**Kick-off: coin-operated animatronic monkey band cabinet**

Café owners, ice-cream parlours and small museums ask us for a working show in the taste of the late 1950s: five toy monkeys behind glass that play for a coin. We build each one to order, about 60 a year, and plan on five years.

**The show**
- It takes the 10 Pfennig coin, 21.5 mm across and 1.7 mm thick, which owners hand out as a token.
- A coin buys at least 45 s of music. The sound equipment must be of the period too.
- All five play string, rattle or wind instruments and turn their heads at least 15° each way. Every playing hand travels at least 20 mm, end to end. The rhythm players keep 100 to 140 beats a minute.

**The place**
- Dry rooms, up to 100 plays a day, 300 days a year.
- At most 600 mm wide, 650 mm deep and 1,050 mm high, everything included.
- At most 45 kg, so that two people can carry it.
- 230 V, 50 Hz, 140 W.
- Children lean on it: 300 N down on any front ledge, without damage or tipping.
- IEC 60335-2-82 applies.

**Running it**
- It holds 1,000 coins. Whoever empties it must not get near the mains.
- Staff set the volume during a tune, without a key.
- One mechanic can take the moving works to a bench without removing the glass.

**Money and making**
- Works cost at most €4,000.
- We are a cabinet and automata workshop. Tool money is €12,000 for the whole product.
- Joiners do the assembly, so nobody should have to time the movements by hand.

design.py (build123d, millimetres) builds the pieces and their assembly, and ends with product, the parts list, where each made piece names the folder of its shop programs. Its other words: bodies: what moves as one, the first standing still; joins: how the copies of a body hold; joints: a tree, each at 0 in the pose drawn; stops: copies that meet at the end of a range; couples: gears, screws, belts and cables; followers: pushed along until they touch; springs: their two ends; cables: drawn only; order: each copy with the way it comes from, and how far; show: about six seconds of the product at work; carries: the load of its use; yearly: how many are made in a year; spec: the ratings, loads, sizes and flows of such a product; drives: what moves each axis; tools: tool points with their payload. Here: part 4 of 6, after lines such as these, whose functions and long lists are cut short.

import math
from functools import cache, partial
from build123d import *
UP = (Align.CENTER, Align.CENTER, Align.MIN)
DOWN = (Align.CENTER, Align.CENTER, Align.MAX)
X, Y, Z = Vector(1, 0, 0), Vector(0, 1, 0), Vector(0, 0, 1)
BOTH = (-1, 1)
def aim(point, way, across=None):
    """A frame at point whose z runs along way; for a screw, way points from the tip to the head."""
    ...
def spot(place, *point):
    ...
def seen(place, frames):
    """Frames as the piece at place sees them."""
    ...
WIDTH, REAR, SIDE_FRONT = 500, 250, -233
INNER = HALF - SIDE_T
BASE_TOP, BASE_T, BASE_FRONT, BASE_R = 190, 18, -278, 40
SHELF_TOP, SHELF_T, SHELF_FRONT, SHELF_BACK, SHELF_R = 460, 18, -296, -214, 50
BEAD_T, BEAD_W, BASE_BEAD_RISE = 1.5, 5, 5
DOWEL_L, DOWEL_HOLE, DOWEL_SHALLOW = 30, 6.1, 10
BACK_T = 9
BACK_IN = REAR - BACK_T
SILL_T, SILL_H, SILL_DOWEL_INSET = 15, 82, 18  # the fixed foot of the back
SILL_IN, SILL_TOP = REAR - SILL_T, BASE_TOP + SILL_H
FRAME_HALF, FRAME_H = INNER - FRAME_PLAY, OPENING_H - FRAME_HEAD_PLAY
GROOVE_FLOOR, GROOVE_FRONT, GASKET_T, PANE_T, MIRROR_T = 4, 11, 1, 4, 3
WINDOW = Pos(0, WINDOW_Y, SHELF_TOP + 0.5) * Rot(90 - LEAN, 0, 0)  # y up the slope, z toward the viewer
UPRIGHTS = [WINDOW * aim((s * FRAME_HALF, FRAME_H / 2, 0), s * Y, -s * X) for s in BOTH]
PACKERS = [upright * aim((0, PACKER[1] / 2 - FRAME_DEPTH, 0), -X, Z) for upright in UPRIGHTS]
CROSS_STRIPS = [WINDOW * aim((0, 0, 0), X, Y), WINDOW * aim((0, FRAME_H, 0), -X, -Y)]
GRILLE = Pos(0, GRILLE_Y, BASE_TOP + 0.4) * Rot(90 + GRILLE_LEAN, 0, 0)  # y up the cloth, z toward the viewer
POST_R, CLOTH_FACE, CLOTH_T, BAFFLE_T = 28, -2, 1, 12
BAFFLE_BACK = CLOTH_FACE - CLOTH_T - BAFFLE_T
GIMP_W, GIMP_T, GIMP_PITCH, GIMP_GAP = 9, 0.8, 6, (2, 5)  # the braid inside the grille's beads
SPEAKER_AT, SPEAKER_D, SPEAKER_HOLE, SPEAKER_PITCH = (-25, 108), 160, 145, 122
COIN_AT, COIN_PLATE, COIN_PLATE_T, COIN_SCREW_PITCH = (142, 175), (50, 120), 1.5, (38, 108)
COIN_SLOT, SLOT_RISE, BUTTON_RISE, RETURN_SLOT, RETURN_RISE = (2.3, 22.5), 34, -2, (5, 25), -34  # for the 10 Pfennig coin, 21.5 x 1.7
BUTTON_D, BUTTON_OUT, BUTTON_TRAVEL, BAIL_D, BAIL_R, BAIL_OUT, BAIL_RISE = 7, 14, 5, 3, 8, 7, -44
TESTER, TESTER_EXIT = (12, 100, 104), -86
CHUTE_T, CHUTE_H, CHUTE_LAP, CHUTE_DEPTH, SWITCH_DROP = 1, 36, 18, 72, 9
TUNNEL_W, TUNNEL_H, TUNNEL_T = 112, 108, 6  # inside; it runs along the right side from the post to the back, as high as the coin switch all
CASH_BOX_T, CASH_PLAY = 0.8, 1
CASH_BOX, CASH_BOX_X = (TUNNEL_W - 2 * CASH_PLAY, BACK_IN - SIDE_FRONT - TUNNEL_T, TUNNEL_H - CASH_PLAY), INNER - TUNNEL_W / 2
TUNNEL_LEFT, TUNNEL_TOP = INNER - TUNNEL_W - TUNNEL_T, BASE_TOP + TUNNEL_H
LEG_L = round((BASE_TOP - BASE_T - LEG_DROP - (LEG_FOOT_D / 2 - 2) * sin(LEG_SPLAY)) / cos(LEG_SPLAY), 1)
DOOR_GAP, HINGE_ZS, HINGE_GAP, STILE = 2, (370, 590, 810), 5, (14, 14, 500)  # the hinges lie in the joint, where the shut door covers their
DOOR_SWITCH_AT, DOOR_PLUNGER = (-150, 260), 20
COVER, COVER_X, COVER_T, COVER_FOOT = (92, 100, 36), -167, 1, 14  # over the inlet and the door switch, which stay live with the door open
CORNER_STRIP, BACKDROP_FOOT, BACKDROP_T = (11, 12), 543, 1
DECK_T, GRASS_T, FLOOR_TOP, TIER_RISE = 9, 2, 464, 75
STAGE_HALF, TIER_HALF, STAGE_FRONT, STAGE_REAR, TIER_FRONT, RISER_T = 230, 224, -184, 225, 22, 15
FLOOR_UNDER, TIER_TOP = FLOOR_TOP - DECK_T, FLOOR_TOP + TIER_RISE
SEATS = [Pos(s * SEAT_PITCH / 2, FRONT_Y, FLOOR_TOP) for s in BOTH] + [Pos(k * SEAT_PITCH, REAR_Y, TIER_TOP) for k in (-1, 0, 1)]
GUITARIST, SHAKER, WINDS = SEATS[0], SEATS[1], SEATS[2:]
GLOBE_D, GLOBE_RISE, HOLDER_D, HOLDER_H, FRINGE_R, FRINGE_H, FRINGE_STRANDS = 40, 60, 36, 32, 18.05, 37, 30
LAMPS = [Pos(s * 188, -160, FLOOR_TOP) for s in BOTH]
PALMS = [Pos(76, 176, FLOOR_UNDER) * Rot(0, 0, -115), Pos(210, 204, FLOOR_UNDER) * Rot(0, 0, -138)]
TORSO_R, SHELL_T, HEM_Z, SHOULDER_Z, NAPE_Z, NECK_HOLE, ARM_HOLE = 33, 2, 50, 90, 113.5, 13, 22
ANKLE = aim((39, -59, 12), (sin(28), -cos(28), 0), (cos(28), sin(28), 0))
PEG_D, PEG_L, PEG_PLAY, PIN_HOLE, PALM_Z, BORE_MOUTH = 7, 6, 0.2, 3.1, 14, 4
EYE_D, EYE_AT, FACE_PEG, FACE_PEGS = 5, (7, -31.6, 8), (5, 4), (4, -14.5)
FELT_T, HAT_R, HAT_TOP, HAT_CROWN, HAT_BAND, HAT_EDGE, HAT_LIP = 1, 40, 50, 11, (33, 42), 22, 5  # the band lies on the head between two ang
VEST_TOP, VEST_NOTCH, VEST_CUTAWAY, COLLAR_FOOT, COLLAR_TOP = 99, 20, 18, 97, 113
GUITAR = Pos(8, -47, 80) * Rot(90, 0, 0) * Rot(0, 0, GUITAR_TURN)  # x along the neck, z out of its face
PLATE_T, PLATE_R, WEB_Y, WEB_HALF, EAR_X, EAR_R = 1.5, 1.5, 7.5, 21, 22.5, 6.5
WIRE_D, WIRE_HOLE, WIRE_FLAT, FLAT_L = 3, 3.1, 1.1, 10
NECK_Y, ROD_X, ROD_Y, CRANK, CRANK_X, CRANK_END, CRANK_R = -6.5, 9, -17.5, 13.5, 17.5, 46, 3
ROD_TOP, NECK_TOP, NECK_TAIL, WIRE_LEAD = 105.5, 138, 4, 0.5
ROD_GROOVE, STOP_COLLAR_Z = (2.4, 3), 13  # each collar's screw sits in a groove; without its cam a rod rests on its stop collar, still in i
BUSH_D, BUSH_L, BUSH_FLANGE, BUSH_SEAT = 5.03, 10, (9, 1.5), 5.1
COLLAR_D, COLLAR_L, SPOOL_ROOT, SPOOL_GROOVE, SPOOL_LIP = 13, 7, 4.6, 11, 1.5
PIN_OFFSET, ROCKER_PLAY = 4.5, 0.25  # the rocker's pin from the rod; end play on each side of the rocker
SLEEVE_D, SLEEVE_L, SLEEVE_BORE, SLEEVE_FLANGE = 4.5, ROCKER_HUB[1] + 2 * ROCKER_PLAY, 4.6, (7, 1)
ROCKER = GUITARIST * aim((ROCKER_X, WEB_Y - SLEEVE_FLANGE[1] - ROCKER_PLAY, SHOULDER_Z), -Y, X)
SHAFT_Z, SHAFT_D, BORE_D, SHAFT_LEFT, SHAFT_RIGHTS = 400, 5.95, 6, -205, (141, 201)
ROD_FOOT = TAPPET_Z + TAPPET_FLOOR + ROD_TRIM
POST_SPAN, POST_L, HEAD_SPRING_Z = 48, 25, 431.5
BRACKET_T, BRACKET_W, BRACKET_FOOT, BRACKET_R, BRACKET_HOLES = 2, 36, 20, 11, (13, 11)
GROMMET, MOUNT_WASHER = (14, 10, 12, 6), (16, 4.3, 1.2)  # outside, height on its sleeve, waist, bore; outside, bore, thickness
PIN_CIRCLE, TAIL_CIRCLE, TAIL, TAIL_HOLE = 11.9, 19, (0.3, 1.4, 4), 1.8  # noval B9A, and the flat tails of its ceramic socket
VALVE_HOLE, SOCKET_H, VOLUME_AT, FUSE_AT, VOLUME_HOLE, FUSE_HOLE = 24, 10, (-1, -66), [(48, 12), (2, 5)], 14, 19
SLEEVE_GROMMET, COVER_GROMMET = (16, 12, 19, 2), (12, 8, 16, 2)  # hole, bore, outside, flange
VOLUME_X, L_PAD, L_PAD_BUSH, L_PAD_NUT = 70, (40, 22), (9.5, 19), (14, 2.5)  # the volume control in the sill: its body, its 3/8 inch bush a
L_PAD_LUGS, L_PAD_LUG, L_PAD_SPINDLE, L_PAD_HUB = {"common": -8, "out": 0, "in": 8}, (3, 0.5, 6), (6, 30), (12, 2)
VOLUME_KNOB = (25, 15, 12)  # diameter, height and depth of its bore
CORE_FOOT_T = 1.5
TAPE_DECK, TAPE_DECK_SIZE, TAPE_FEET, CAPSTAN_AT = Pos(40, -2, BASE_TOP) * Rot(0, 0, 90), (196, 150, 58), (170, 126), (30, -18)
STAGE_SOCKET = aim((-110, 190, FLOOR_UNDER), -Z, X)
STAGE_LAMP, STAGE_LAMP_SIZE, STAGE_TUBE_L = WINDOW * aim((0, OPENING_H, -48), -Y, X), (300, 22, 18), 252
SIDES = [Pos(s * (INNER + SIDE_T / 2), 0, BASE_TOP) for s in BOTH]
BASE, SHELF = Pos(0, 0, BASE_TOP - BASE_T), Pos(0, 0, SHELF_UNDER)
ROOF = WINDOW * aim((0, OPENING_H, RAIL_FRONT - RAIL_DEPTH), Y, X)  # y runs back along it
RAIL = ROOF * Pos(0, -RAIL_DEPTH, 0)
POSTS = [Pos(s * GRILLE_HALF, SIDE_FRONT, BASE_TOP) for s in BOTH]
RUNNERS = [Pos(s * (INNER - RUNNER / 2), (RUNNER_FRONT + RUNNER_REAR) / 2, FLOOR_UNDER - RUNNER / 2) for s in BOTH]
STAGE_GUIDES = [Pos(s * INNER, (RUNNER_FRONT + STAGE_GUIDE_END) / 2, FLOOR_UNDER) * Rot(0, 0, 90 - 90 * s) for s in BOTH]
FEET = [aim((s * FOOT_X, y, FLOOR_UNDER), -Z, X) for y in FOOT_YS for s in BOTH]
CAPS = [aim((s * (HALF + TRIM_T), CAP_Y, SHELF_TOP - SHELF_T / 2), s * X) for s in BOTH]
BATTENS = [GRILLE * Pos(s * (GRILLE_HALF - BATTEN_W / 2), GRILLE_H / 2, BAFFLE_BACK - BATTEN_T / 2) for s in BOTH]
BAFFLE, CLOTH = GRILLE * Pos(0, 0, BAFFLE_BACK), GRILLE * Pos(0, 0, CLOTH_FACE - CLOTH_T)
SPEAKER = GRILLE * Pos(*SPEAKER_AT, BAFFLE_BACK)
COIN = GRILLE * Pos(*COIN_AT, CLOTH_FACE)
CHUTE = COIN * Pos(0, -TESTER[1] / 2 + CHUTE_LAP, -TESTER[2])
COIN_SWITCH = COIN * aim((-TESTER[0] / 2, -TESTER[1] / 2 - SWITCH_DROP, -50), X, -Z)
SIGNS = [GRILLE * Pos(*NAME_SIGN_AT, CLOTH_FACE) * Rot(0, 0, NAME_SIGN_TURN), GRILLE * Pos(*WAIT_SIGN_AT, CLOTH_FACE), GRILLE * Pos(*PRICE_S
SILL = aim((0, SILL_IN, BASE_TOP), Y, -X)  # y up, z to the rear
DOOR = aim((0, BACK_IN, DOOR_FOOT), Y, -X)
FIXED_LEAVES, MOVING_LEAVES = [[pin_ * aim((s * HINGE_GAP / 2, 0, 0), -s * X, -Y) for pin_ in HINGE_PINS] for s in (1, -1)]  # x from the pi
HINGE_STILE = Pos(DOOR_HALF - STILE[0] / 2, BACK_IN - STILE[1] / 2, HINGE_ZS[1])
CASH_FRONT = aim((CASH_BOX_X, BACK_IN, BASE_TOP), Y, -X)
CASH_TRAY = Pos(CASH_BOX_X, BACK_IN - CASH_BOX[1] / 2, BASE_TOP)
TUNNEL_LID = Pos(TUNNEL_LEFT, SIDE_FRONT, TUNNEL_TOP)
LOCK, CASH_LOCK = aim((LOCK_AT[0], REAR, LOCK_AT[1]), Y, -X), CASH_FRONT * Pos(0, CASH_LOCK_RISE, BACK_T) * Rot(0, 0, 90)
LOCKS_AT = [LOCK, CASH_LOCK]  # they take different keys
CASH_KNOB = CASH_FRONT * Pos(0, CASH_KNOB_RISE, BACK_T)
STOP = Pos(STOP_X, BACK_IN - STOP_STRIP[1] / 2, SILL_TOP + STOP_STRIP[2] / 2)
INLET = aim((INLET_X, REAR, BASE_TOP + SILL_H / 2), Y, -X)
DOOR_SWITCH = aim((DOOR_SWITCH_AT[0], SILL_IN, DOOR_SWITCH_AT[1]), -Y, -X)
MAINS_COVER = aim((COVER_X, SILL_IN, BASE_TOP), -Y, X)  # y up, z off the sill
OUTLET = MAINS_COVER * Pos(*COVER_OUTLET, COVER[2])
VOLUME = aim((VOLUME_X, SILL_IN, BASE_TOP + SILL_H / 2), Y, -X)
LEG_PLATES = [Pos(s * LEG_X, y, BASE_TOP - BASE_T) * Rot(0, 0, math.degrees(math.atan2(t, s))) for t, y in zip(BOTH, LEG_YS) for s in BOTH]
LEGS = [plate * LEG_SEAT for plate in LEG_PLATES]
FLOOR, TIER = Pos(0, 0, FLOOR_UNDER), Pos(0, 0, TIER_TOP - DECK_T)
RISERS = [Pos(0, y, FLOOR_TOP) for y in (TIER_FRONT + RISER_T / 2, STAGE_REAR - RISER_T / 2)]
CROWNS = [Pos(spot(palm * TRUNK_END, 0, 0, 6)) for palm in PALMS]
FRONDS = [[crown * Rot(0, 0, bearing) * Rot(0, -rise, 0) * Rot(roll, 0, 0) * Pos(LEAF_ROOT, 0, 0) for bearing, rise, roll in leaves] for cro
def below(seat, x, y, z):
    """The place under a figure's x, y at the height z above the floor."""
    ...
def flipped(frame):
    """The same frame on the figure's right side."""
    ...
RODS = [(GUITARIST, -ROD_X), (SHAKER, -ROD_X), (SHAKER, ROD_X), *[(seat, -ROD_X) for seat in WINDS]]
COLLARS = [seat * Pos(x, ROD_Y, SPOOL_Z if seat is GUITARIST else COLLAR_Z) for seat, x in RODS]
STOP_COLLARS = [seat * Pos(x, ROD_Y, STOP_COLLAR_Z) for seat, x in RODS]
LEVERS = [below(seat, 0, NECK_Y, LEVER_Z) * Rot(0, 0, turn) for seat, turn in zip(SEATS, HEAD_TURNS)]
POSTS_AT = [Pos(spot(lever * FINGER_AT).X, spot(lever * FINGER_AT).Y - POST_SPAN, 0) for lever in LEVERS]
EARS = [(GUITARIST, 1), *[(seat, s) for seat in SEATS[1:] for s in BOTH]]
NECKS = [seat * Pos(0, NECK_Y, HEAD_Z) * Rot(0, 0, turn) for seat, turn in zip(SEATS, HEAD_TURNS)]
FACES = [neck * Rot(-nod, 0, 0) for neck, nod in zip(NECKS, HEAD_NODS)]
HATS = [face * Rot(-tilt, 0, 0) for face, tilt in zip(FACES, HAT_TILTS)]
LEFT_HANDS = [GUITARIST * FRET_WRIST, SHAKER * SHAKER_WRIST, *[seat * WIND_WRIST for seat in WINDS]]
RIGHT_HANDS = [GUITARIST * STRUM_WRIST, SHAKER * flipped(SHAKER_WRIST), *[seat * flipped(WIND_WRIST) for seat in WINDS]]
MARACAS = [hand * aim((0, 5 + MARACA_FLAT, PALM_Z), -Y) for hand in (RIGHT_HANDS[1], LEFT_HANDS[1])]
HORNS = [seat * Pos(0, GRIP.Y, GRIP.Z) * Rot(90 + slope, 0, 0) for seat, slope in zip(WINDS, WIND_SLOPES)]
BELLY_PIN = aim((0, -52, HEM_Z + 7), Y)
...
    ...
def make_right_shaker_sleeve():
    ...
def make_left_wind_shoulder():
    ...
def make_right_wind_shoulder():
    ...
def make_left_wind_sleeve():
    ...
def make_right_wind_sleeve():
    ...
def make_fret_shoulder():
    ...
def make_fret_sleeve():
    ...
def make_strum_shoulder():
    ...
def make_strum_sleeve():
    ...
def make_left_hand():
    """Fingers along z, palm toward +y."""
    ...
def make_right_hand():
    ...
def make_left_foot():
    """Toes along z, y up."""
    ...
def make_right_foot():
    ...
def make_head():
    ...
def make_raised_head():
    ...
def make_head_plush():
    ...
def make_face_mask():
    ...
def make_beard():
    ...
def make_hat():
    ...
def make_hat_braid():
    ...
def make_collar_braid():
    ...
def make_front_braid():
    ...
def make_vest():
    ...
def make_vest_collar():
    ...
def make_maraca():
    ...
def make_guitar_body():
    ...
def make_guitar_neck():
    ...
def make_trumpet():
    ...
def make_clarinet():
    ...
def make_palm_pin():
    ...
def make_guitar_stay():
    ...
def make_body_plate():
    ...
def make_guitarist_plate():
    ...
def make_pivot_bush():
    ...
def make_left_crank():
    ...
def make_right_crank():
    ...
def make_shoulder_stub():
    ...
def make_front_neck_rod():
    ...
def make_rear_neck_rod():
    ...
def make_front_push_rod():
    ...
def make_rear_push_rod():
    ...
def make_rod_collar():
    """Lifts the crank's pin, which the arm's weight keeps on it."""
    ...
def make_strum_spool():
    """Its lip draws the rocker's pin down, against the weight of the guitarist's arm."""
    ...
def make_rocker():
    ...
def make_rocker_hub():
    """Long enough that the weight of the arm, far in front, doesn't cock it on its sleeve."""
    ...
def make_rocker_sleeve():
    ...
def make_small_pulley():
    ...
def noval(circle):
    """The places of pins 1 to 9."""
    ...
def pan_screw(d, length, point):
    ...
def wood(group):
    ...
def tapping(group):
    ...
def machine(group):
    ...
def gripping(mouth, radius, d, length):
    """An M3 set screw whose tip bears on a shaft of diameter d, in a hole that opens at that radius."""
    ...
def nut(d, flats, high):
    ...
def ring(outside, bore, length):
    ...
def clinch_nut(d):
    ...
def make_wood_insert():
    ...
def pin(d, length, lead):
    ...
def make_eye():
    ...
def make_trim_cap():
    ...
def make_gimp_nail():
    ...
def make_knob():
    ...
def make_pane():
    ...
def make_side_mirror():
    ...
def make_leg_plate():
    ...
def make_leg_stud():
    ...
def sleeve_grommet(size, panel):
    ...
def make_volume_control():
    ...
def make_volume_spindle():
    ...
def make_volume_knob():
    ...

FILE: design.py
def make_speaker_basket():
    r = SPEAKER_D / 2
    with BuildPart() as basket:
        revolve(outline([(r, 0), (r, -1.5), (r - 6, -1.5), (33, -40), (33, -62), (0, -62), (0, -39), (32, -39), (r - 7.5, 0)]), Axis.Z)
        with Locations(*[Rot(0, 0, a) * Pos(54, 0, -20) for a in range(0, 360, 60)]):
            Box(24, 28, 30, mode=Mode.SUBTRACT)
        with BuildSketch():
            with PolarLocations(SPEAKER_PITCH / math.sqrt(2) - 2, 4, 45):
                SlotOverall(18, 14)
        extrude(amount=-1.5)
        clearances(SPEAKER, some(SPEAKER_SCREWS, slice(4)))
        with Locations((0, 46, -38)):
            Box(24, 16, 1.5)  # solder tags
    return basket.part


def make_speaker_cone():
    r = SPEAKER_D / 2 - 7.5
    with BuildPart() as cone:
        revolve(outline([(r, 0), (r - 0.8, 0), (13, -32), (0, -28), (0, -39), (13, -39), (13, -32.6), (r - 0.5, -0.5)]), Axis.Z)
    return cone.part


TESTER_TAPS, TESTER_THREAD = [*lifted(CHUTE_SCREWS[2], -CHUTE_T), EARTH_STUDS[2]], 9


def make_coin_tester():
    t, high, deep = TESTER
    half, back = 11.5, BAFFLE_BACK - CLOTH_FACE
    accept = [(SLOT_RISE + half, 0), (SLOT_RISE + half - 16, TESTER_EXIT - half), (-high / 2, TESTER_EXIT - half), (-high / 2, TESTER_EXIT + half), (SLOT_RISE - half - 13, TESTER_EXIT + half), (SLOT_RISE - half, 0)]
    reject = [(20, -33), (20, -56), (RETURN_RISE - 4, -56), (RETURN_RISE - half, 0), (RETURN_RISE + half, 0), (RETURN_RISE + half + 5, -33)]
    with BuildPart() as tester:
        Box(t, high, deep, align=DOWN)
        with Locations((0, 0, back)):
            Box(50, 74, 1.5, align=DOWN)
        for track in (accept, reject):
            extrude(outline(track, Plane.YZ), amount=1.25, both=True, mode=Mode.SUBTRACT)
        drill([Pos(0, BUTTON_RISE, 0)], BUTTON_D + 2.2, BUTTON_TRAVEL + 2)
        drill([Pos(0, BUTTON_RISE, 0)], BUTTON_D + 0.1, 22)
        clearances(COIN, TESTER_SCREWS)
        drill(seen(COIN, TESTER_TAPS), 3, TESTER_THREAD)  # M3
    return tester.part


def make_reject_button():
    with BuildPart() as button:
        with Locations((0, 0, COIN_PLATE_T + BUTTON_OUT)):
            Cylinder(BUTTON_D / 2, BUTTON_OUT + 16, align=DOWN)
        fillet(button.edges().sort_by(Axis.Z)[-1], 2)
        Cylinder(BUTTON_D / 2 + 1, 2, align=DOWN)
    return button.part


TRIP_AT, TRIP_L = (11, 3, 6), 26


def make_coin_switch():
    with BuildPart() as switch:
        Box(28, 16, 10.3, align=UP)
        with Locations((TRIP_AT[0] + 3, TRIP_AT[1] - 2, TRIP_AT[2])):
            Box(10, 8, 2, mode=Mode.SUBTRACT)
        with Locations(TRIP_AT):
            Cylinder(1.05, 7, mode=Mode.SUBTRACT)
        with Locations((-18, -4, 5), (-18, 4, 5)):
            Box(8, 0.5, 4.8)
        drill(seen(COIN_SWITCH, SWITCH_SCREWS[2]), 3, 12)  # M3
    return switch.part


def make_trip_wire():
    with BuildPart() as trip:
        Cylinder(1, 6.8)
        with Locations(aim((0, 0, 0), X)):
            Cylinder(0.4, TRIP_L, align=UP)
        with Locations((TRIP_L, 0, 0)):
            Cylinder(0.5, TESTER[0] - 2)  # spans the chute, so that no coin slips by
    return trip.part


def make_door_switch():
    with BuildPart() as switch:
        Box(44, 12, 3, align=UP)
        with Locations((0, -10, 3)):
            Box(22, 32, 14, align=UP)
        with Locations((0, -DOOR_PLUNGER, 3)):
            Cylinder(3, 3 + BACK_IN - SILL_IN, align=DOWN)  # the plunger, pressed in by the door
        clearances(DOOR_SWITCH, DOOR_SWITCH_SCREWS)
    return switch.part


def make_lamp_holder():
    with BuildPart() as holder:
        Cylinder(HOLDER_D / 2, HOLDER_H, align=UP)
        Cylinder(5, 16, align=DOWN)  # M10x1
        drill([Pos(0, 0, HOLDER_H)], 14, 20)  # E14
        drill([Pos(0, 0, 8)], 7, 24)
    return holder.part


def make_globe():
    with BuildPart() as bulb:
        with Locations((0, 0, GLOBE_RISE)):
            Sphere(GLOBE_D / 2)
        with Locations((0, 0, HOLDER_H - 20)):
            Cylinder(7, GLOBE_RISE - HOLDER_H + 20, align=UP)
    return bulb.part


def make_stage_lamp_base():
    long, wide, high = STAGE_LAMP_SIZE
    with BuildPart() as base:
        Box(long, wide, 2, align=UP)
        with Locations(*[(s * (long / 2 - 24), 0, 0) for s in BOTH]):
            Box(16, wide, high, align=UP)
        with BuildSketch(Plane.YZ):
            with Locations((0, 10)):
                Circle(7)
                Rectangle(13, high, align=(Align.CENTER, Align.MIN))
        extrude(amount=STAGE_TUBE_L / 2, both=True, mode=Mode.SUBTRACT)  # clips for the tube's caps
        clearances(STAGE_LAMP, STAGE_LAMP_SCREWS)
    return base.part


def make_stage_lamp_tube():
    return pin(14, STAGE_TUBE_L, 1)


def make_tape_deck():
    (w, d, h), body = TAPE_DECK_SIZE, TAPE_FEET[0] - 24
    with BuildPart() as player:
        with Locations((0, 0, (GROMMET[1] - BRACKET_T) / 2)):
            Box(w, d, BRACKET_T, align=UP)
            Box(body, d - 10, h - 4, align=UP)
        with Locations((0, 0, 6)):
            Box(body - 4, d, h - 8, align=UP, mode=Mode.SUBTRACT)
        with Locations((-40, 25, 6)):
            Cylinder(25, h - 8, align=UP)  # motor
        with Locations((*CAPSTAN_AT, h)):
            Cylinder(8, 12, align=DOWN)  # capstan bearing
        with Locations((55, 0, h)):
            Box(30, 110, 24, align=UP)  # head, foil contact and their cover
        with Locations(*[(-22, s * 62.2, h) for s in BOTH]):
            Box(90, 4, 8, align=UP)  # the cartridge's rails
        drill([Pos(*CAPSTAN_AT, h)], BORE_D, 12)
        drill(seen(TAPE_DECK, [g * Pos(0, 0, GROMMET[1]) for g in TAPE_GROMMETS]), GROMMET[2], GROMMET[1])
    return player.part


def make_capstan():
    with BuildPart() as capstan:
        Cylinder(SHAFT_D / 2, 50, align=UP)
        Cylinder(35, 18, align=UP)  # flywheel
    return capstan.part


def make_cartridge():
    with BuildPart() as cartridge:
        with BuildSketch():
            RectangleRounded(96, 120, 8)
        extrude(amount=20)
        drill([Pos(-4, 0, 20)], 40, 2)
    return cartridge.part


def transformer(core):
    w, h, stack = core
    with BuildPart() as unit:
        Box(w + 24, stack, CORE_FOOT_T, align=UP)
        Box(w, stack, h, align=UP)
        with BuildSketch(Plane.XY.offset(0.2 * h)):
            RectangleRounded(0.64 * w, stack + 20, 6)
        extrude(amount=0.6 * h)  # winding
        drill(transformer_feet(Pos(), core), CLEAR[3.5], CORE_FOOT_T)
    return unit.part


def make_valve_socket():
    with BuildPart() as socket:
        Cylinder(10.5, SOCKET_H, align=UP)
        drill(lifted(noval(PIN_CIRCLE), SOCKET_H), 1, 7)
        with Locations(*noval(TAIL_CIRCLE)):
            Box(*TAIL, align=DOWN)
    return socket.part


@cache
def valve(high):
    with BuildPart() as glass:
        Cylinder(10.5, high, align=UP)
        fillet(glass.edges().sort_by(Axis.Z)[-1], 8)
        with Locations((0, 0, high)):
            Cone(2.4, 0.8, 5, align=UP)
        with Locations(*noval(PIN_CIRCLE)):
            Cylinder(0.5, 6, align=DOWN)
    return glass.part


def make_stage_socket():
    with BuildPart() as socket:
        Box(58, 16, 3, align=UP)
        Box(36, 16, 14, align=UP)
        with Locations((0, 0, 14)):
            Box(30, 10, 9, align=DOWN, mode=Mode.SUBTRACT)
        clearances(STAGE_SOCKET, SOCKET_SCREWS)
    return socket.part


def make_stage_plug():
    with BuildPart() as plug:
        Box(36, 16, 16, align=UP)
        Box(30.04, 10.04, 8, align=DOWN)  # the contacts grip
    return plug.part


BRASS_NAIL_D = 1.2  # wire diameter
BRASS_NAIL_L = 10  # length under the head
BRASS_NAIL_HEAD = 2.4  # head diameter
BRASS_NAIL_DOME = 0.9  # head height
BRASS_NAIL_POINT = 1.92  # length of the point


def make_brass_nail_nail():
    ball = (BRASS_NAIL_HEAD**2 / 4 + BRASS_NAIL_DOME**2) / (2 * BRASS_NAIL_DOME)  # radius of the domed head
    with BuildPart() as nail:
        with BuildSketch(Plane.XY.offset(-BRASS_NAIL_L)):
            Rectangle(0.1 * BRASS_NAIL_D, 0.1 * BRASS_NAIL_D)
        with BuildSketch(Plane.XY.offset(BRASS_NAIL_POINT - BRASS_NAIL_L)):
            Rectangle(1.01 * BRASS_NAIL_D, 1.01 * BRASS_NAIL_D)
        loft()  # four flats, pinched from the round wire
        with Locations((0, 0, -BRASS_NAIL_L)):
            Cylinder(BRASS_NAIL_D / 2, BRASS_NAIL_POINT, align=(Align.CENTER, Align.CENTER, Align.MIN), mode=Mode.INTERSECT)
        Cylinder(BRASS_NAIL_D / 2, BRASS_NAIL_L - BRASS_NAIL_POINT, align=(Align.CENTER, Align.CENTER, Align.MAX))
        with BuildSketch(Plane.XZ):
            with BuildLine():
                Polyline((0, BRASS_NAIL_DOME), (0, 0), (BRASS_NAIL_HEAD / 2, 0))
                RadiusArc((BRASS_NAIL_HEAD / 2, 0), (0, BRASS_NAIL_DOME), -ball)
            make_face()
        revolve(axis=Axis.Z)
    return nail.part


IEC_INLET_SWITCH_W = 50  # overall width
IEC_INLET_SWITCH_H = 51.5  # overall height
IEC_INLET_SWITCH_CORE = 31  # width of the flange without its screw lugs
IEC_INLET_SWITCH_T = 3  # flange thickness
IEC_INLET_SWITCH_CUT_W = 27.5  # cut-out width
IEC_INLET_SWITCH_CUT_H = 47.5  # cut-out height
IEC_INLET_SWITCH_CUT_R = 2  # largest corner radius of the cut-out
IEC_INLET_SWITCH_SCREWS = [-20, 20]  # screws from the middle, along x; none if it snaps in
IEC_INLET_SWITCH_SCREW = 3.4  # screw hole, countersunk for M3
IEC_INLET_SWITCH_CLIPS = []  # sides with a snap, -1 and 1; none if it is screwed
IEC_INLET_SWITCH_PANEL = 5  # panel thickness (snap-in: exact, screwed: the most)
IEC_INLET_SWITCH_INLET_Y = -13.5  # middle of the inlet from the middle of the cut-out
IEC_INLET_SWITCH_FUSE_Y = [0.3]  # middle of the fuse drawer; none without a fuse
IEC_INLET_SWITCH_SWITCH_Y = 14  # middle of the switch
IEC_INLET_SWITCH_TILT = 9  # the rocker's tilt to either side
IEC_INLET_SWITCH_BEHIND = 24  # depth of the body behind the panel's outside
IEC_INLET_SWITCH_TAB = 4.8  # tab width, 0.8 thick
IEC_INLET_SWITCH_TAB_L = 8  # tab length


def make_iec_inlet_switch_inlet():
    floor = IEC_INLET_SWITCH_T - 16.5  # the pins stand on it
    with BuildPart() as inlet:
        with BuildSketch():
            RectangleRounded(IEC_INLET_SWITCH_CORE, IEC_INLET_SWITCH_H, 2)
            for x in IEC_INLET_SWITCH_SCREWS:
                with Locations((x, 0)):
                    Circle(IEC_INLET_SWITCH_W / 2 - abs(x))
            make_hull()
        extrude(amount=IEC_INLET_SWITCH_T)
        with BuildSketch():
            RectangleRounded(IEC_INLET_SWITCH_CUT_W - 0.4, IEC_INLET_SWITCH_CUT_H - 0.4, IEC_INLET_SWITCH_CUT_R + 0.3)
        extrude(amount=-IEC_INLET_SWITCH_BEHIND)
        with BuildSketch(Plane.XY.offset(IEC_INLET_SWITCH_T)):
            with Locations((0, IEC_INLET_SWITCH_INLET_Y)):
                Polygon((-12.3, -8.3), (12.3, -8.3), (12.3, 3.3), (7.3, 8.3), (-7.3, 8.3), (-12.3, 3.3), align=None)
        extrude(amount=-16.5, mode=Mode.SUBTRACT)
        with Locations((-7, IEC_INLET_SWITCH_INLET_Y - 2, floor - 0.5), (7, IEC_INLET_SWITCH_INLET_Y - 2, floor - 0.5), (0, IEC_INLET_SWITCH_INLET_Y + 2, floor - 0.5)):
            Box(2, 4, 15.5, align=(Align.CENTER, Align.CENTER, Align.MIN))
        with Locations((-7, IEC_INLET_SWITCH_INLET_Y - 2, -IEC_INLET_SWITCH_BEHIND), (7, IEC_INLET_SWITCH_INLET_Y - 2, -IEC_INLET_SWITCH_BEHIND), (0, IEC_INLET_SWITCH_INLET_Y + 2, -IEC_INLET_SWITCH_BEHIND), *[(x, IEC_INLET_SWITCH_SWITCH_Y + y, -IEC_INLET_SWITCH_BEHIND) for x in (-4, 4) for y in (-3.5, 3.5)]):
            Box(0.8, IEC_INLET_SWITCH_TAB, 2 * IEC_INLET_SWITCH_TAB_L)
        with Locations((0, IEC_INLET_SWITCH_SWITCH_Y, IEC_INLET_SWITCH_T)):
            Box(19.2, 13, 18, mode=Mode.SUBTRACT)  # the rocker's well
        for x in IEC_INLET_SWITCH_SCREWS:
            with Locations((x, 0, IEC_INLET_SWITCH_T)):
                CounterSinkHole(IEC_INLET_SWITCH_SCREW / 2, 3.2)
        for side in IEC_INLET_SWITCH_CLIPS:  # snaps that spring out behind the panel
            with BuildSketch(Plane.XZ):
                Polygon((side * (IEC_INLET_SWITCH_CUT_W / 2 - 0.5), -IEC_INLET_SWITCH_PANEL - 0.1), (side * (IEC_INLET_SWITCH_CUT_W / 2 + 1), -IEC_INLET_SWITCH_PANEL - 0.1), (side * (IEC_INLET_SWITCH_CUT_W / 2 - 0.5), -IEC_INLET_SWITCH_PANEL - 7), align=None)
            extrude(amount=4, both=True)
        for y in IEC_INLET_SWITCH_FUSE_Y:
            with BuildSketch(Plane.XY.offset(IEC_INLET_SWITCH_T)):
                with Locations((0, y)):
                    Rectangle(24, 8)
                    Rectangle(23, 7, mode=Mode.SUBTRACT)
                with Locations((0, y - 3)):
                    Rectangle(7, 2)  # notch to pull the drawer out
            extrude(amount=-1.5, mode=Mode.SUBTRACT)
    return inlet.part


def make_iec_inlet_switch_rocker():
    with BuildPart() as rocker:
        with BuildSketch(Plane.XZ):
            Polygon((-8.8, 3.2), (0, 1.8), (8.8, 3.2), (8.2, -3), (-8.2, -3), align=None)
        extrude(amount=6.3, both=True)
    return rocker.part.moved(Location((0, IEC_INLET_SWITCH_SWITCH_Y, IEC_INLET_SWITCH_T - 1), (0, -IEC_INLET_SWITCH_TILT, 0)))


TERMINAL_STRIP_POLES = 6  # poles
TERMINAL_STRIP_PITCH = 8  # pitch
TERMINAL_STRIP_L = 47  # length
TERMINAL_STRIP_W = 16.5  # width, along the wires
TERMINAL_STRIP_H = 13  # height
TERMINAL_STRIP_HOLE = 2.7  # fixing hole between poles
TERMINAL_STRIP_TUBE = 4.4  # brass tube diameter
TERMINAL_STRIP_BORE = 2.8  # wire hole
TERMINAL_STRIP_SCREW = 2.5  # clamp screw thread
TERMINAL_STRIP_HEAD = 4.0  # clamp screw's head, slotted, held in its shaft
TERMINAL_STRIP_SY = 4.2  # screws from the middle, along the wires


def make_terminal_strip_housing():
    mid = 1.2 + TERMINAL_STRIP_TUBE / 2
    with BuildPart() as housing:
        with BuildSketch():
            Rectangle(TERMINAL_STRIP_L - 2, TERMINAL_STRIP_HOLE + 2.4)  # the web that joins the poles
        extrude(amount=2.5)
        with GridLocations(TERMINAL_STRIP_PITCH, 1, TERMINAL_STRIP_POLES, 1):
            Box(TERMINAL_STRIP_PITCH - 1, TERMINAL_STRIP_W, mid + TERMINAL_STRIP_TUBE / 2 + 0.8, align=(Align.CENTER, Align.CENTER, Align.MIN))
            with Locations((0, -TERMINAL_STRIP_SY), (0, TERMINAL_STRIP_SY)):
                Cylinder(TERMINAL_STRIP_HEAD / 2 + 1.05, TERMINAL_STRIP_H, align=(Align.CENTER, Align.CENTER, Align.MIN))
        with GridLocations(TERMINAL_STRIP_PITCH, 1, TERMINAL_STRIP_POLES - 1, 1):
            Cylinder(TERMINAL_STRIP_HOLE / 2, 3 * TERMINAL_STRIP_H, mode=Mode.SUBTRACT)  # for the fixing screws, whose heads sit between the towers
        with GridLocations(TERMINAL_STRIP_PITCH, 1, TERMINAL_STRIP_POLES, 1):
            with Locations(Location((0, 0, mid), (90, 0, 0))):
                Cylinder(TERMINAL_STRIP_TUBE / 2 + 0.03, TERMINAL_STRIP_W + 1, mode=Mode.SUBTRACT)
            with Locations((0, -TERMINAL_STRIP_SY, mid), (0, TERMINAL_STRIP_SY, mid)):
                Cylinder(TERMINAL_STRIP_SCREW / 2 + 0.5, TERMINAL_STRIP_H, align=(Align.CENTER, Align.CENTER, Align.MIN), mode=Mode.SUBTRACT)
            with Locations((0, -TERMINAL_STRIP_SY, mid + TERMINAL_STRIP_TUBE / 2), (0, TERMINAL_STRIP_SY, mid + TERMINAL_STRIP_TUBE / 2)):
                Cylinder(TERMINAL_STRIP_HEAD / 2 + 0.25, TERMINAL_STRIP_H, align=(Align.CENTER, Align.CENTER, Align.MIN), mode=Mode.SUBTRACT)  # room for the head to come down
    return housing.part


def make_terminal_strip_tubes():
    with BuildPart() as tubes:
        with GridLocations(TERMINAL_STRIP_PITCH, 1, TERMINAL_STRIP_POLES, 1):
            with Locations(Location((0, 0, 1.2 + TERMINAL_STRIP_TUBE / 2), (90, 0, 0))):
                Cylinder(TERMINAL_STRIP_TUBE / 2, TERMINAL_STRIP_W - 4)
                Cylinder(TERMINAL_STRIP_BORE / 2, TERMINAL_STRIP_W, mode=Mode.SUBTRACT)
            with Locations((0, -TERMINAL_STRIP_SY, 1.2 + TERMINAL_STRIP_TUBE / 2), (0, TERMINAL_STRIP_SY, 1.2 + TERMINAL_STRIP_TUBE / 2)):
                Cylinder(TERMINAL_STRIP_SCREW / 2 + 0.03, TERMINAL_STRIP_H, align=(Align.CENTER, Align.CENTER, Align.MIN), mode=Mode.SUBTRACT)
    return tubes.part


def make_terminal_strip_screws():
    tip = 1.2 + TERMINAL_STRIP_TUBE / 2 + TERMINAL_STRIP_BORE / 2
    with BuildPart() as screws:
        with GridLocations(TERMINAL_STRIP_PITCH, 1, TERMINAL_STRIP_POLES, 1):
            with Locations((0, -TERMINAL_STRIP_SY, tip), (0, TERMINAL_STRIP_SY, tip)):
                Cylinder(TERMINAL_STRIP_SCREW / 2, TERMINAL_STRIP_H - 1.5 - tip, align=(Align.CENTER, Align.CENTER, Align.MIN))
            with Locations((0, -TERMINAL_STRIP_SY, TERMINAL_STRIP_H - 1.5), (0, TERMINAL_STRIP_SY, TERMINAL_STRIP_H - 1.5)):
                Cylinder(TERMINAL_STRIP_HEAD / 2, 0.7 * TERMINAL_STRIP_SCREW, align=(Align.CENTER, Align.CENTER, Align.MAX))
                Box(TERMINAL_STRIP_HEAD + 1, 0.8, 1.8, mode=Mode.SUBTRACT)
    return screws.part


CAM_LOCK_D = 19  # barrel's thread
CAM_LOCK_FLAT = 16  # barrel across its two flats
CAM_LOCK_L = 16  # barrel length under the head
CAM_LOCK_HEAD = 23  # head diameter
CAM_LOCK_HEADH = 2.5  # head height
CAM_LOCK_PLUG = 13  # plug diameter
CAM_LOCK_AF = 22  # nut across flats
CAM_LOCK_NUT = 3  # nut thickness
CAM_LOCK_DOOR = BACK_T  # door thickness that the nut is drawn for
CAM_LOCK_CAM = 35  # cam length from the plug's axis
CAM_LOCK_CAMW = 16  # cam width
CAM_LOCK_CAMT = 2  # cam thickness
CAM_LOCK_SQUARE = 6  # the square that turns the cam
CAM_LOCK_KEYW = 7.5  # key blade width
CAM_LOCK_KEYL = 13  # key blade length in the plug


def make_cam_lock_barrel():
    with BuildPart() as barrel:
        Cylinder(CAM_LOCK_D / 2, CAM_LOCK_L, align=(Align.CENTER, Align.CENTER, Align.MAX))
        Box(CAM_LOCK_D, CAM_LOCK_FLAT, 2 * CAM_LOCK_L, mode=Mode.INTERSECT)
        Cylinder(CAM_LOCK_HEAD / 2, CAM_LOCK_HEADH, align=(Align.CENTER, Align.CENTER, Align.MIN))
        chamfer(barrel.edges().group_by(Axis.Z)[-1], 0.4 * CAM_LOCK_HEADH)
        Cylinder(CAM_LOCK_PLUG / 2 + 0.05, 3 * CAM_LOCK_L, mode=Mode.SUBTRACT)
    return barrel.part


CAM_LOCK_ROOT = -CAM_LOCK_L - 0.2  # the cam's near side


def make_cam_lock_plug():
    with BuildPart() as plug:
        with Locations((0, 0, CAM_LOCK_HEADH)):
            Cylinder(CAM_LOCK_PLUG / 2, CAM_LOCK_HEADH - CAM_LOCK_ROOT, align=DOWN)
            Box(2.3, CAM_LOCK_KEYW, CAM_LOCK_KEYL, align=DOWN, mode=Mode.SUBTRACT)  # keyway
        with Locations((0, 0, CAM_LOCK_ROOT)):
            Box(CAM_LOCK_SQUARE, CAM_LOCK_SQUARE, CAM_LOCK_CAMT - 0.2, align=DOWN)
        drill([LOCK_SCREW], 4, 6.5)  # M4
    return plug.part


def make_cam_lock_cam():
    with BuildPart() as cam:
        with BuildSketch(Plane.XY.offset(CAM_LOCK_ROOT)) as shape:
            Circle(CAM_LOCK_CAMW / 2)
            Rectangle(CAM_LOCK_CAM, CAM_LOCK_CAMW, align=(Align.MIN, Align.CENTER))
            fillet(shape.vertices().group_by(Axis.X)[-1], 3)
            Rectangle(CAM_LOCK_SQUARE + 0.1, CAM_LOCK_SQUARE + 0.1, mode=Mode.SUBTRACT)
        extrude(amount=-CAM_LOCK_CAMT)
    return cam.part


LOCK_SCREW = aim((0, 0, CAM_LOCK_ROOT - CAM_LOCK_CAMT), -Z)


def make_cam_lock_nut():
    with BuildPart() as nut:
        with BuildSketch(Plane.XY.offset(-CAM_LOCK_DOOR - CAM_LOCK_NUT)):
            RegularPolygon(CAM_LOCK_AF / 2, 6, major_radius=False)
            Circle(CAM_LOCK_D / 2 + 0.05, mode=Mode.SUBTRACT)
        extrude(amount=CAM_LOCK_NUT)
    return nut.part


BUTT_HINGE_L = 50  # length along the pin
BUTT_HINGE_W = 50  # width, open flat
BUTT_HINGE_T = 1.2  # leaf thickness
BUTT_HINGE_K = HINGE_GAP  # knuckle diameter
BUTT_HINGE_PIN = 2.6  # pin diameter
BUTT_HINGE_N = 3  # knuckles
BUTT_HINGE_HOLE = 3.3  # screw hole
BUTT_HINGE_SINK = 5.5  # countersink diameter, 90 degrees
HINGE_PIN_AXIS = Location((0, 0, BUTT_HINGE_K / 2), (90, 0, 0))


def hinge_leaf(knuckles):
    pitch = BUTT_HINGE_L / BUTT_HINGE_N
    leaf_w = BUTT_HINGE_W / 2 - BUTT_HINGE_K / 2 - 0.2
    with BuildPart() as leaf:
        with Locations(((BUTT_HINGE_W - leaf_w) / 2, 0, BUTT_HINGE_T / 2)):
            Box(leaf_w, BUTT_HINGE_L, BUTT_HINGE_T)
        fillet(leaf.edges().filter_by(Axis.Z).group_by(Axis.X)[-1], BUTT_HINGE_T / 2)
        for k in knuckles:
            y = -BUTT_HINGE_L / 2 + (k + 0.5) * pitch
            wide = pitch - 0.15 * (0 < k < BUTT_HINGE_N - 1)  # play between the knuckles
            with Locations((BUTT_HINGE_K / 4 + 0.1, y, BUTT_HINGE_T / 2)):
                Box(BUTT_HINGE_K / 2 + 0.2, wide, BUTT_HINGE_T)
            with Locations(Pos(0, y, 0) * HINGE_PIN_AXIS):
                Cylinder(BUTT_HINGE_K / 2, wide)
        with Locations(*[(HINGE_HOLES[0], s * HINGE_HOLES[1], BUTT_HINGE_T) for s in BOTH]):
            CounterSinkHole(BUTT_HINGE_HOLE / 2, BUTT_HINGE_SINK / 2, counter_sink_angle=90)
    return leaf.part


def make_butt_hinge_fixed_leaf():
    with BuildPart() as leaf:
        add(hinge_leaf(range(0, BUTT_HINGE_N, 2)))
        with Locations(HINGE_PIN_AXIS):
            Cylinder(BUTT_HINGE_PIN / 2, BUTT_HINGE_L)  # the pin, riveted in this leaf so that it can't be driven out
    return leaf.part


def make_butt_hinge_moving_leaf():
    with BuildPart() as leaf:
        add(hinge_leaf(range(1, BUTT_HINGE_N, 2)))
        with Locations(HINGE_PIN_AXIS):
            Cylinder(BUTT_HINGE_PIN / 2 + 0.03, BUTT_HINGE_L, mode=Mode.SUBTRACT)
    return leaf.part


SOLDER_TAG_HOLE = 3.2  # screw hole
SOLDER_TAG_RING = 5.5  # ring's outside diameter
SOLDER_TAG_T = TAG_T  # sheet thickness
SOLDER_TAG_BEND = 4.5  # from the screw to the bend
SOLDER_TAG_TAIL = 7.5  # from the bend to the tail's end
SOLDER_TAG_WIDE = 3  # tail width
SOLDER_TAG_EYE = 1.4  # wire eye
SOLDER_TAG_ANGLE = 0  # the tail's rise from flat


def make_solder_tag_tag():
    with BuildPart() as tag:
        Cylinder(SOLDER_TAG_RING / 2, SOLDER_TAG_T, align=(Align.CENTER, Align.CENTER, Align.MIN))
        with Locations((SOLDER_TAG_BEND / 2, 0, SOLDER_TAG_T / 2)):
            Box(SOLDER_TAG_BEND, SOLDER_TAG_WIDE, SOLDER_TAG_T)
        with Locations(Location((SOLDER_TAG_BEND, 0, SOLDER_TAG_T / 2), (90, 0, 0))):
            Cylinder(SOLDER_TAG_T / 2, SOLDER_TAG_WIDE)  # rounds the bend
        with Locations(Location((SOLDER_TAG_BEND, 0, SOLDER_TAG_T / 2), (0, -SOLDER_TAG_ANGLE, 0))):
            with Locations(((SOLDER_TAG_TAIL - SOLDER_TAG_WIDE / 2) / 2, 0, 0)):
                Box(SOLDER_TAG_TAIL - SOLDER_TAG_WIDE / 2, SOLDER_TAG_WIDE, SOLDER_TAG_T)
            with Locations((SOLDER_TAG_TAIL - SOLDER_TAG_WIDE / 2, 0, 0)):
                Cylinder(SOLDER_TAG_WIDE / 2, SOLDER_TAG_T)
                Cylinder(SOLDER_TAG_EYE / 2, 3 * SOLDER_TAG_T, mode=Mode.SUBTRACT)
        Cylinder(SOLDER_TAG_HOLE / 2, 3 * SOLDER_TAG_T, mode=Mode.SUBTRACT)
    return tag.part


WOOD_DOWEL_D = 6  # diameter, and the drill's
WOOD_DOWEL_L = 30  # length
WOOD_DOWEL_FLUTES = 0  # glue flutes round the dowel (0: plain)
WOOD_DOWEL_FLUTE_R = 0.4  # radius of a flute, which is also its depth
WOOD_DOWEL_CHAMFER = 1  # chamfer at both ends


def make_wood_dowel_dowel():
    with BuildPart() as dowel:
        with BuildSketch():
            Circle(WOOD_DOWEL_D / 2)
            for k in range(WOOD_DOWEL_FLUTES):
                a = 2 * math.pi * (k + 0.5) / WOOD_DOWEL_FLUTES
                with Locations((WOOD_DOWEL_D / 2 * math.cos(a), WOOD_DOWEL_D / 2 * math.sin(a))):
                    Circle(WOOD_DOWEL_FLUTE_R, mode=Mode.SUBTRACT)
        extrude(amount=WOOD_DOWEL_L / 2, both=True)
        with BuildPart(mode=Mode.INTERSECT):  # a wider rod whose chamfers trim the ends
            Cylinder(WOOD_DOWEL_D / 2 + 1, WOOD_DOWEL_L)
            chamfer(edges().filter_by(GeomType.CIRCLE), WOOD_DOWEL_CHAMFER + 1)
    return dowel.part


SIDE_EDGES = [side * aim((0, 0, 0), X, Y) for side in SIDES]
SHOULDERS = [seat * Pos(0, 0, SHOULDER_Z) for seat in SEATS]
EAR_BUSHES = [seat * aim((s * EAR_X, 0, SHOULDER_Z), s * X) for seat, s in EARS]
STUBS = [seat * aim((EAR_X - BUSH_FLANGE[1], 0, SHOULDER_Z), X, Y) for seat in (GUITARIST, *WINDS)]
NECK_RODS = lifted(LEVERS, -NECK_TAIL)
LEVER_MOUTHS = [lever * LEVER_SCREWS[seat in WINDS] for lever, seat in zip(LEVERS, SEATS)]
ROD_FEET = [below(seat, x, ROD_Y, ROD_FOOT) for seat, x in RODS]
BRAIDS = [hat * Pos(0, 0, HAT_EDGE - HAT_LIP - 0.5) * Rot(0, 0, 180) for hat in HATS]
HEAD_SPRINGS = [aim(spot(post, 0, WIRE_D / 2, HEAD_SPRING_Z), Y) for post in POSTS_AT]
YELLOW_HATS = (0, 1, 3, 4)

if __name__ == "__main__":
    dowel, trunk_, hat, hat_braid, vest, collar = make_wood_dowel_dowel(), make_palm_trunk(), make_hat(), make_hat_braid(), make_vest(), make_vest_collar()
    small_pulley, globe, trumpet, skull = make_small_pulley(), make_globe(), make_trumpet(), make_head()

    def each(places, piece):
        return [place * piece for place in places]

    assembly = Compound(children=[
        SIDES[0] * make_left_side(),  # Left side-1
        SIDES[1] * make_right_side(),  # Right side-1
        BASE * make_base(),  # Base-1
        SHELF * make_shelf(),  # Shelf-1
        ROOF * make_roof(),  # Roof-1
        RAIL * make_top_rail(),  # Top rail-1
        POSTS[0] * make_left_post(),  # Left post-1
        POSTS[1] * make_right_post(),  # Right post-1
        *each([frame * Pos(0, 0, -DOWEL_L / 2) for frame in SIDE_DOWELS + POST_DOWELS + SILL_DOWELS], dowel),  # Dowel
        *wood(BASE_SCREWS),  # Base screw
        RUNNERS[0] * make_left_runner(),  # Left runner-1
        RUNNERS[1] * make_right_runner(),  # Right runner-1
        *wood(RUNNER_SCREWS),  # Runner screw
        *each(STAGE_GUIDES, make_stage_guide()),  # Stage guide
        *each(SIDE_EDGES, make_side_trim()),  # Side trim
        *each(SIDE_EDGES, make_side_bead()),  # Side bead
        SHELF * Pos(0, 0, SHELF_T / 2) * make_shelf_trim(),  # Shelf trim-1
        SHELF * Pos(0, 0, SHELF_T / 2) * make_shelf_bead(),  # Shelf bead-1
        *each(CAPS, make_trim_cap()),  # Trim cap
        BASE * Pos(0, 0, BASE_T / 2) * make_base_trim(),  # Base trim-1
        BASE * Pos(0, 0, BASE_T / 2 + BASE_BEAD_RISE) * make_base_bead(),  # Base bead-1
        *each(LEG_PLATES, make_leg_plate()),  # Leg plate
        *wood(PLATE_SCREWS),  # Leg plate screw
        *each(LEGS, make_leg()),  # Leg
        *each(LEGS, make_leg_stud()),  # Leg stud
        *each([leg * Pos(0, 0, -LEG_L) for leg in LEGS], make_ferrule()),  # Ferrule
        *each(UPRIGHTS, make_window_upright()),  # Window upright
        *each(CROSS_STRIPS, make_window_cross_strip()),  # Window cross strip
        *each(UPRIGHTS, make_upright_gasket()),  # Upright gasket
        *each(CROSS_STRIPS, make_cross_gasket()),  # Cross gasket
        WINDOW * Pos(0, FRAME_H / 2, -GROOVE_FRONT - GASKET_T - PANE_T / 2) * make_pane(),  # Pane-1
        *each(PACKERS, make_window_packer()),  # Window packer
        *wood(FRAME_SCREWS),  # Frame screw
        *each([Pos(s * (INNER - MIRROR_T / 2), 0, FLOOR_TOP) for s in BOTH], make_side_mirror()),  # Side mirror
        *each(BATTENS, make_baffle_batten()),  # Baffle batten
        BAFFLE * make_baffle(),  # Baffle-1
        *wood(BAFFLE_SCREWS),  # Baffle screw

        CLOTH * make_grille_cloth(),  # Grille cloth-1
        *each([GRILLE * aim((s * (GRILLE_BEAD_LS[1] + BEAD_W) / 2, GRILLE_BEAD_LS[0] / 2, CLOTH_FACE + BEAD_T / 2), Y, X) for s in BOTH], make_upright_bead()),  # Upright bead
        *each([GRILLE * aim((0, v, CLOTH_FACE + BEAD_T / 2), X, Y) for v in (BEAD_W / 2, GRILLE_BEAD_LS[0] - BEAD_W / 2)], make_cross_bead()),  # Cross bead
        *each([GRILLE * Pos(s * (GIMP_LS[1] + GIMP_W) / 2, GRILLE_BEAD_LS[0] / 2, CLOTH_FACE) * Rot(0, 0, 90) for s in BOTH], make_upright_gimp()),  # Upright gimp
        *each([GRILLE * Pos(0, (GRILLE_BEAD_LS[0] + s * (GIMP_LS[0] - GIMP_W)) / 2, CLOTH_FACE) for s in BOTH], make_cross_gimp()),  # Cross gimp
        *each(GIMP_NAILS, make_gimp_nail()),  # Gimp nail
        SIGNS[0] * make_name_sign(),  # Name sign-1
        SIGNS[1] * make_wait_sign(),  # Wait sign-1
        SIGNS[2] * make_price_sign(),  # Price sign-1
        *each(NAILS, make_brass_nail_nail()),  # Sign nail
        SPEAKER * make_speaker_basket(),  # Speaker basket-1
        SPEAKER * make_speaker_cone(),  # Speaker cone-1
        *tapping(SPEAKER_SCREWS),  # Speaker screw
        COIN * make_coin_plate(),  # Coin plate-1
        COIN * Pos(0, BAIL_RISE, 0) * make_coin_bail(),  # Coin bail-1
        *machine(COIN_SCREWS),  # Coin plate screw
        *each(COIN_WASHERS, ring(7, 3.2, THIN_WASHER_T)),  # Coin plate washer
        *each(lifted(COIN_WASHERS, THIN_WASHER_T), nut(3, 5.5, NUT_H)),  # Coin plate nut
        COIN * make_coin_tester(),  # Coin tester-1
        COIN * Pos(0, BUTTON_RISE, 0) * make_reject_button(),  # Reject button-1
        *tapping(TESTER_SCREWS),  # Tester screw
        CHUTE * make_coin_chute(),  # Coin chute-1
        *machine(CHUTE_SCREWS),  # Chute screw
        COIN_SWITCH * make_coin_switch(),  # Coin switch-1
        COIN_SWITCH * Pos(*TRIP_AT) * make_trip_wire(),  # Trip wire-1
        *machine(SWITCH_SCREWS),  # Coin switch screw
        CASH_TRAY * make_cash_box(),  # Cash box-1
        CASH_FRONT * make_box_front(),  # Box front-1
        CASH_KNOB * make_knob(),  # Box knob-1
        *machine(KNOB_SCREWS),  # Knob screw
        aim((TUNNEL_LEFT + TUNNEL_T / 2, (SILL_IN + SIDE_FRONT) / 2, BASE_TOP + TUNNEL_H / 2), Y, X) * make_box_guide(),  # Box guide-1
        aim((CASH_BOX_X, SIDE_FRONT + TUNNEL_T / 2, BASE_TOP + TUNNEL_H / 2), X, Y) * make_box_stop(),  # Box stop-1
        TUNNEL_LID * make_box_lid(),  # Box lid-1
        SILL * make_back_panel(),  # Back panel-1
        aim((0, BACK_IN - BACKDROP_T / 2, BACKDROP_FOOT + BACKDROP_H / 2), -Y, X) * make_backdrop(),  # Backdrop-1
        Pos(-BACKDROP_HALF - 0.5 - CORNER_STRIP[0] / 2, BACK_IN - CORNER_STRIP[1] / 2, BACKDROP_FOOT + CORNER_STRIP_H / 2) * make_corner_strip(),  # Corner strip-1
        HINGE_STILE * make_hinge_stile(),  # Hinge stile-1
        *wood(STILE_SCREWS),  # Stile screw
        DOOR * make_door(),  # Door-1
        STOP * make_door_stop(),  # Door stop-1
        *each(FIXED_LEAVES, make_butt_hinge_fixed_leaf()),  # Fixed leaf
        *each(MOVING_LEAVES, make_butt_hinge_moving_leaf()),  # Moving leaf
        *wood(HINGE_SCREWS),  # Hinge screw
        *each(LOCKS_AT, make_cam_lock_barrel()),  # Lock barrel
        *each(LOCKS_AT, make_cam_lock_plug()),  # Lock plug
        *each(LOCKS_AT, make_cam_lock_cam()),  # Lock cam
        *each([lock * LOCK_SCREW for lock in LOCKS_AT], pan_screw(4, 6, False)),  # Lock screw
        *each([LOCK, CASH_LOCK * Pos(0, 0, -CASH_BOX_T)], make_cam_lock_nut()),  # Lock nut
        INLET * make_iec_inlet_switch_inlet(),  # Mains inlet-1
        INLET * make_iec_inlet_switch_rocker(),  # Mains rocker-1
        *wood(INLET_SCREWS),  # Inlet screw
        DOOR_SWITCH * make_door_switch(),  # Door switch-1
        *tapping(DOOR_SWITCH_SCREWS),  # Door switch screw
        MAINS_COVER * make_mains_cover(),  # Mains cover-1
        *each(COVER_NUTS, clinch_nut(3)),  # Cover nut
        OUTLET * sleeve_grommet(COVER_GROMMET, COVER_T),  # Cover grommet-1
        *tapping(COVER_SCREWS),  # Cover screw
        VOLUME * make_volume_control(),  # Volume control-1
        VOLUME * make_volume_spindle(),  # Volume spindle-1
        VOLUME * Pos(0, 0, SILL_T) * nut(L_PAD_BUSH[0], *L_PAD_NUT),  # Volume nut-1
        VOLUME * Pos(0, 0, L_PAD_SPINDLE[1] - VOLUME_KNOB[2]) * make_volume_knob(),  # Volume knob-1
        STAGE_LAMP * make_stage_lamp_base(),  # Stage lamp base-1
        STAGE_LAMP * aim((-STAGE_TUBE_L / 2, 0, 10), X) * make_stage_lamp_tube(),  # Stage lamp tube-1
        *tapping(STAGE_LAMP_SCREWS),  # Stage lamp screw
        FLOOR * make_stage_floor(),  # Stage floor-1
        TIER * make_tier_deck(),  # Tier deck-1
        *each(RISERS, make_riser()),  # Riser
        *wood(RISER_SCREWS),  # Riser screw
        *each(FEET, make_stage_foot()),  # Stage foot
        *wood(FOOT_SCREWS),  # Foot screw
        *each(STAGE_INSERTS, make_wood_insert()),  # Stage insert
        *each(STAGE_WASHERS, ring(9, 4.3, WASHER_T)),  # Stage washer
        *machine(STAGE_SCREWS),  # Stage screw
        Pos(0, 0, FLOOR_TOP) * make_floor_grass(),  # Floor grass-1
        aim((0, TIER_FRONT, FLOOR_TOP + GRASS_T), -Y, X) * make_riser_grass(),  # Riser grass-1
        Pos(0, 0, TIER_TOP) * make_tier_grass(),  # Tier grass-1
        *each(LAMPS, make_lamp_holder()),  # Lamp holder
        *each([lamp * Pos(0, 0, -DECK_T - 5) for lamp in LAMPS], nut(10, 16, 5)),  # Lamp nut
        *each([lamp * Pos(0, 0, GRASS_T) * Rot(0, 0, 180) for lamp in LAMPS], make_lamp_fringe()),  # Lamp fringe
        LAMPS[0] * globe,  # Yellow globe-1
        LAMPS[1] * globe,  # Orange globe-1
        *each(PALMS, trunk_),  # Palm trunk
        CROWNS[0] * make_palm_crown(),  # Palm crown-1
        CROWNS[1] * make_small_palm_crown(),  # Small palm crown-1
        *each(FRONDS[0], make_palm_leaf()),  # Palm leaf
        *each(FRONDS[1], make_small_palm_leaf()),  # Small palm leaf
        *each(FRONDS[0], make_leaf_rib()),  # Leaf rib
        *each(FRONDS[1], make_small_leaf_rib()),  # Small leaf rib
        GUITARIST * make_guitarist_plate(),  # Guitarist plate-1
        *each(SEATS[1:], make_body_plate()),  # Body plate
        *each(SEAT_NUTS, clinch_nut(3)),  # Seat nut
        *each(SEAT_WASHERS, ring(9, 3.2, WASHER_T)),  # Seat washer
        *machine(SEAT_SCREWS),  # Seat screw
        *each(EAR_BUSHES, make_pivot_bush()),  # Shoulder bush
        SHOULDERS[1] * make_left_crank(),  # Left crank-1
        *each(SHOULDERS[1:], make_right_crank()),  # Right crank
        *each(STUBS, make_shoulder_stub()),  # Shoulder stub
        ROCKER * make_rocker(),  # Rocker-1
        ROCKER * Pos(0, 0, -ROCKER_PLAY) * make_rocker_sleeve(),  # Rocker sleeve-1
        ROCKER * make_rocker_hub(),  # Rocker hub-1
        ROCKER * Pos(0, 0, SLEEVE_L - ROCKER_PLAY) * pan_screw(3, 16, False),  # Rocker screw-1
        GUITARIST * ROCKER_NUT * clinch_nut(3),  # Rocker nut-1
        ROCKER * Pos(CRANK, 0, 0) * pin(3, 30, 0.3),  # Rocker pin-1
        COLLARS[0] * make_strum_spool(),  # Strum spool-1
        *each(COLLARS[1:], make_rod_collar()),  # Rod collar
        *each(STOP_COLLARS, make_rod_collar()),  # Stop collar
        *[gripping(place * COLLAR_SCREW, COLLAR_D / 2, ROD_GROOVE[0], 5) for place in COLLARS + STOP_COLLARS],  # Rod collar screw
        *each(ROD_FEET[:3], make_front_push_rod()),  # Front push rod
        *each(ROD_FEET[3:], make_rear_push_rod()),  # Rear push rod
        *each(NECK_RODS[:2], make_front_neck_rod()),  # Front neck rod
        *each(NECK_RODS[2:], make_rear_neck_rod()),  # Rear neck rod
        *each(SEATS, make_chest_shell()),  # Chest shell
        *each(SEATS, make_back_shell()),  # Back shell
        *tapping((2.9, 13, [seat * frame for seat in SEATS for frame in SHELL_SCREW_FRAMES])),  # Shell screw
        *each(SEATS, make_left_shank()),  # Left shank
        *each(SEATS, make_right_shank()),  # Right shank
        *each(SEATS, make_lap_plush()),  # Lap plush
        *each([seat * ANKLE for seat in SEATS], make_left_foot()),  # Left foot
        *each([seat * flipped(ANKLE) for seat in SEATS], make_right_foot()),  # Right foot
        *each([SEATS[k] for k in YELLOW_HATS], vest),  # Orange vest
        SEATS[2] * vest,  # Yellow vest-1
        *each([SEATS[k] for k in YELLOW_HATS], collar),  # Orange collar
        SEATS[2] * collar,  # Yellow collar-1
        *each([seat * Pos(0, 0, COLLAR_FOOT) * Rot(0, 0, 180) for seat in SEATS], make_collar_braid()),  # Collar braid
        *each([seat * aim((0, -TORSO_R - FELT_T, HEM_Z + VEST_CUTAWAY), -Y, X) for seat in SEATS], make_front_braid()),  # Front braid
        GUITARIST * make_fret_arm(),  # Fret arm-1
        GUITARIST * make_strum_arm(),  # Strum arm-1
        SHAKER * make_left_shaker_arm(),  # Left shaker arm-1
        SHAKER * make_right_shaker_arm(),  # Right shaker arm-1
        *each(WINDS, make_left_wind_arm()),  # Left wind arm
        *each(WINDS, make_right_wind_arm()),  # Right wind arm
        GUITARIST * make_fret_shoulder(),  # Fret shoulder-1
        GUITARIST * make_fret_sleeve(),  # Fret sleeve-1
        GUITARIST * make_strum_shoulder(),  # Strum shoulder-1
        GUITARIST * make_strum_sleeve(),  # Strum sleeve-1
        SHAKER * make_left_shaker_shoulder(),  # Left shaker shoulder-1
        SHAKER * make_left_shaker_sleeve(),  # Left shaker sleeve-1
        SHAKER * make_right_shaker_shoulder(),  # Right shaker shoulder-1
        SHAKER * make_right_shaker_sleeve(),  # Right shaker sleeve-1
        *each(WINDS, make_left_wind_shoulder()),  # Left wind shoulder
        *each(WINDS, make_left_wind_sleeve()),  # Left wind sleeve
        *each(WINDS, make_right_wind_shoulder()),  # Right wind shoulder
        *each(WINDS, make_right_wind_sleeve()),  # Right wind sleeve
        *each(LEFT_HANDS, make_left_hand()),  # Left hand
        *each(RIGHT_HANDS, make_right_hand()),  # Right hand
        NECKS[0] * make_raised_head(),  # Raised head-1
        *each(NECKS[1:], skull),  # Head
        *each(FACES, make_head_plush()),  # Head plush
        *each(FACES, make_face_mask()),  # Face mask
        *each(FACES, make_beard()),  # Beard
        *each([face * Pos(s * EYE_AT[0], *EYE_AT[1:]) for face in FACES for s in BOTH], make_eye()),  # Eye
        *each([HATS[k] for k in YELLOW_HATS], hat),  # Yellow hat
        HATS[2] * hat,  # Red hat-1
        *each([BRAIDS[k] for k in YELLOW_HATS], hat_braid),  # Red hat braid
        BRAIDS[2] * hat_braid,  # Yellow hat braid-1
        GUITARIST * GUITAR * make_guitar_body(),  # Guitar body-1
        GUITARIST * GUITAR * make_guitar_neck(),  # Guitar neck-1
        GUITARIST * BELLY_PIN * make_guitar_stay(),  # Guitar stay-1
        *each(MARACAS, make_maraca()),  # Maraca
        *each([GUITARIST * FRET_PIN, *[hand * aim((0, -4, PALM_Z), Y) for hand in (RIGHT_HANDS[1], LEFT_HANDS[1])]], make_palm_pin()),  # Palm pin
        *each(HORNS[::2], trumpet),  # Trumpet
        HORNS[1] * make_clarinet(),  # Clarinet-1
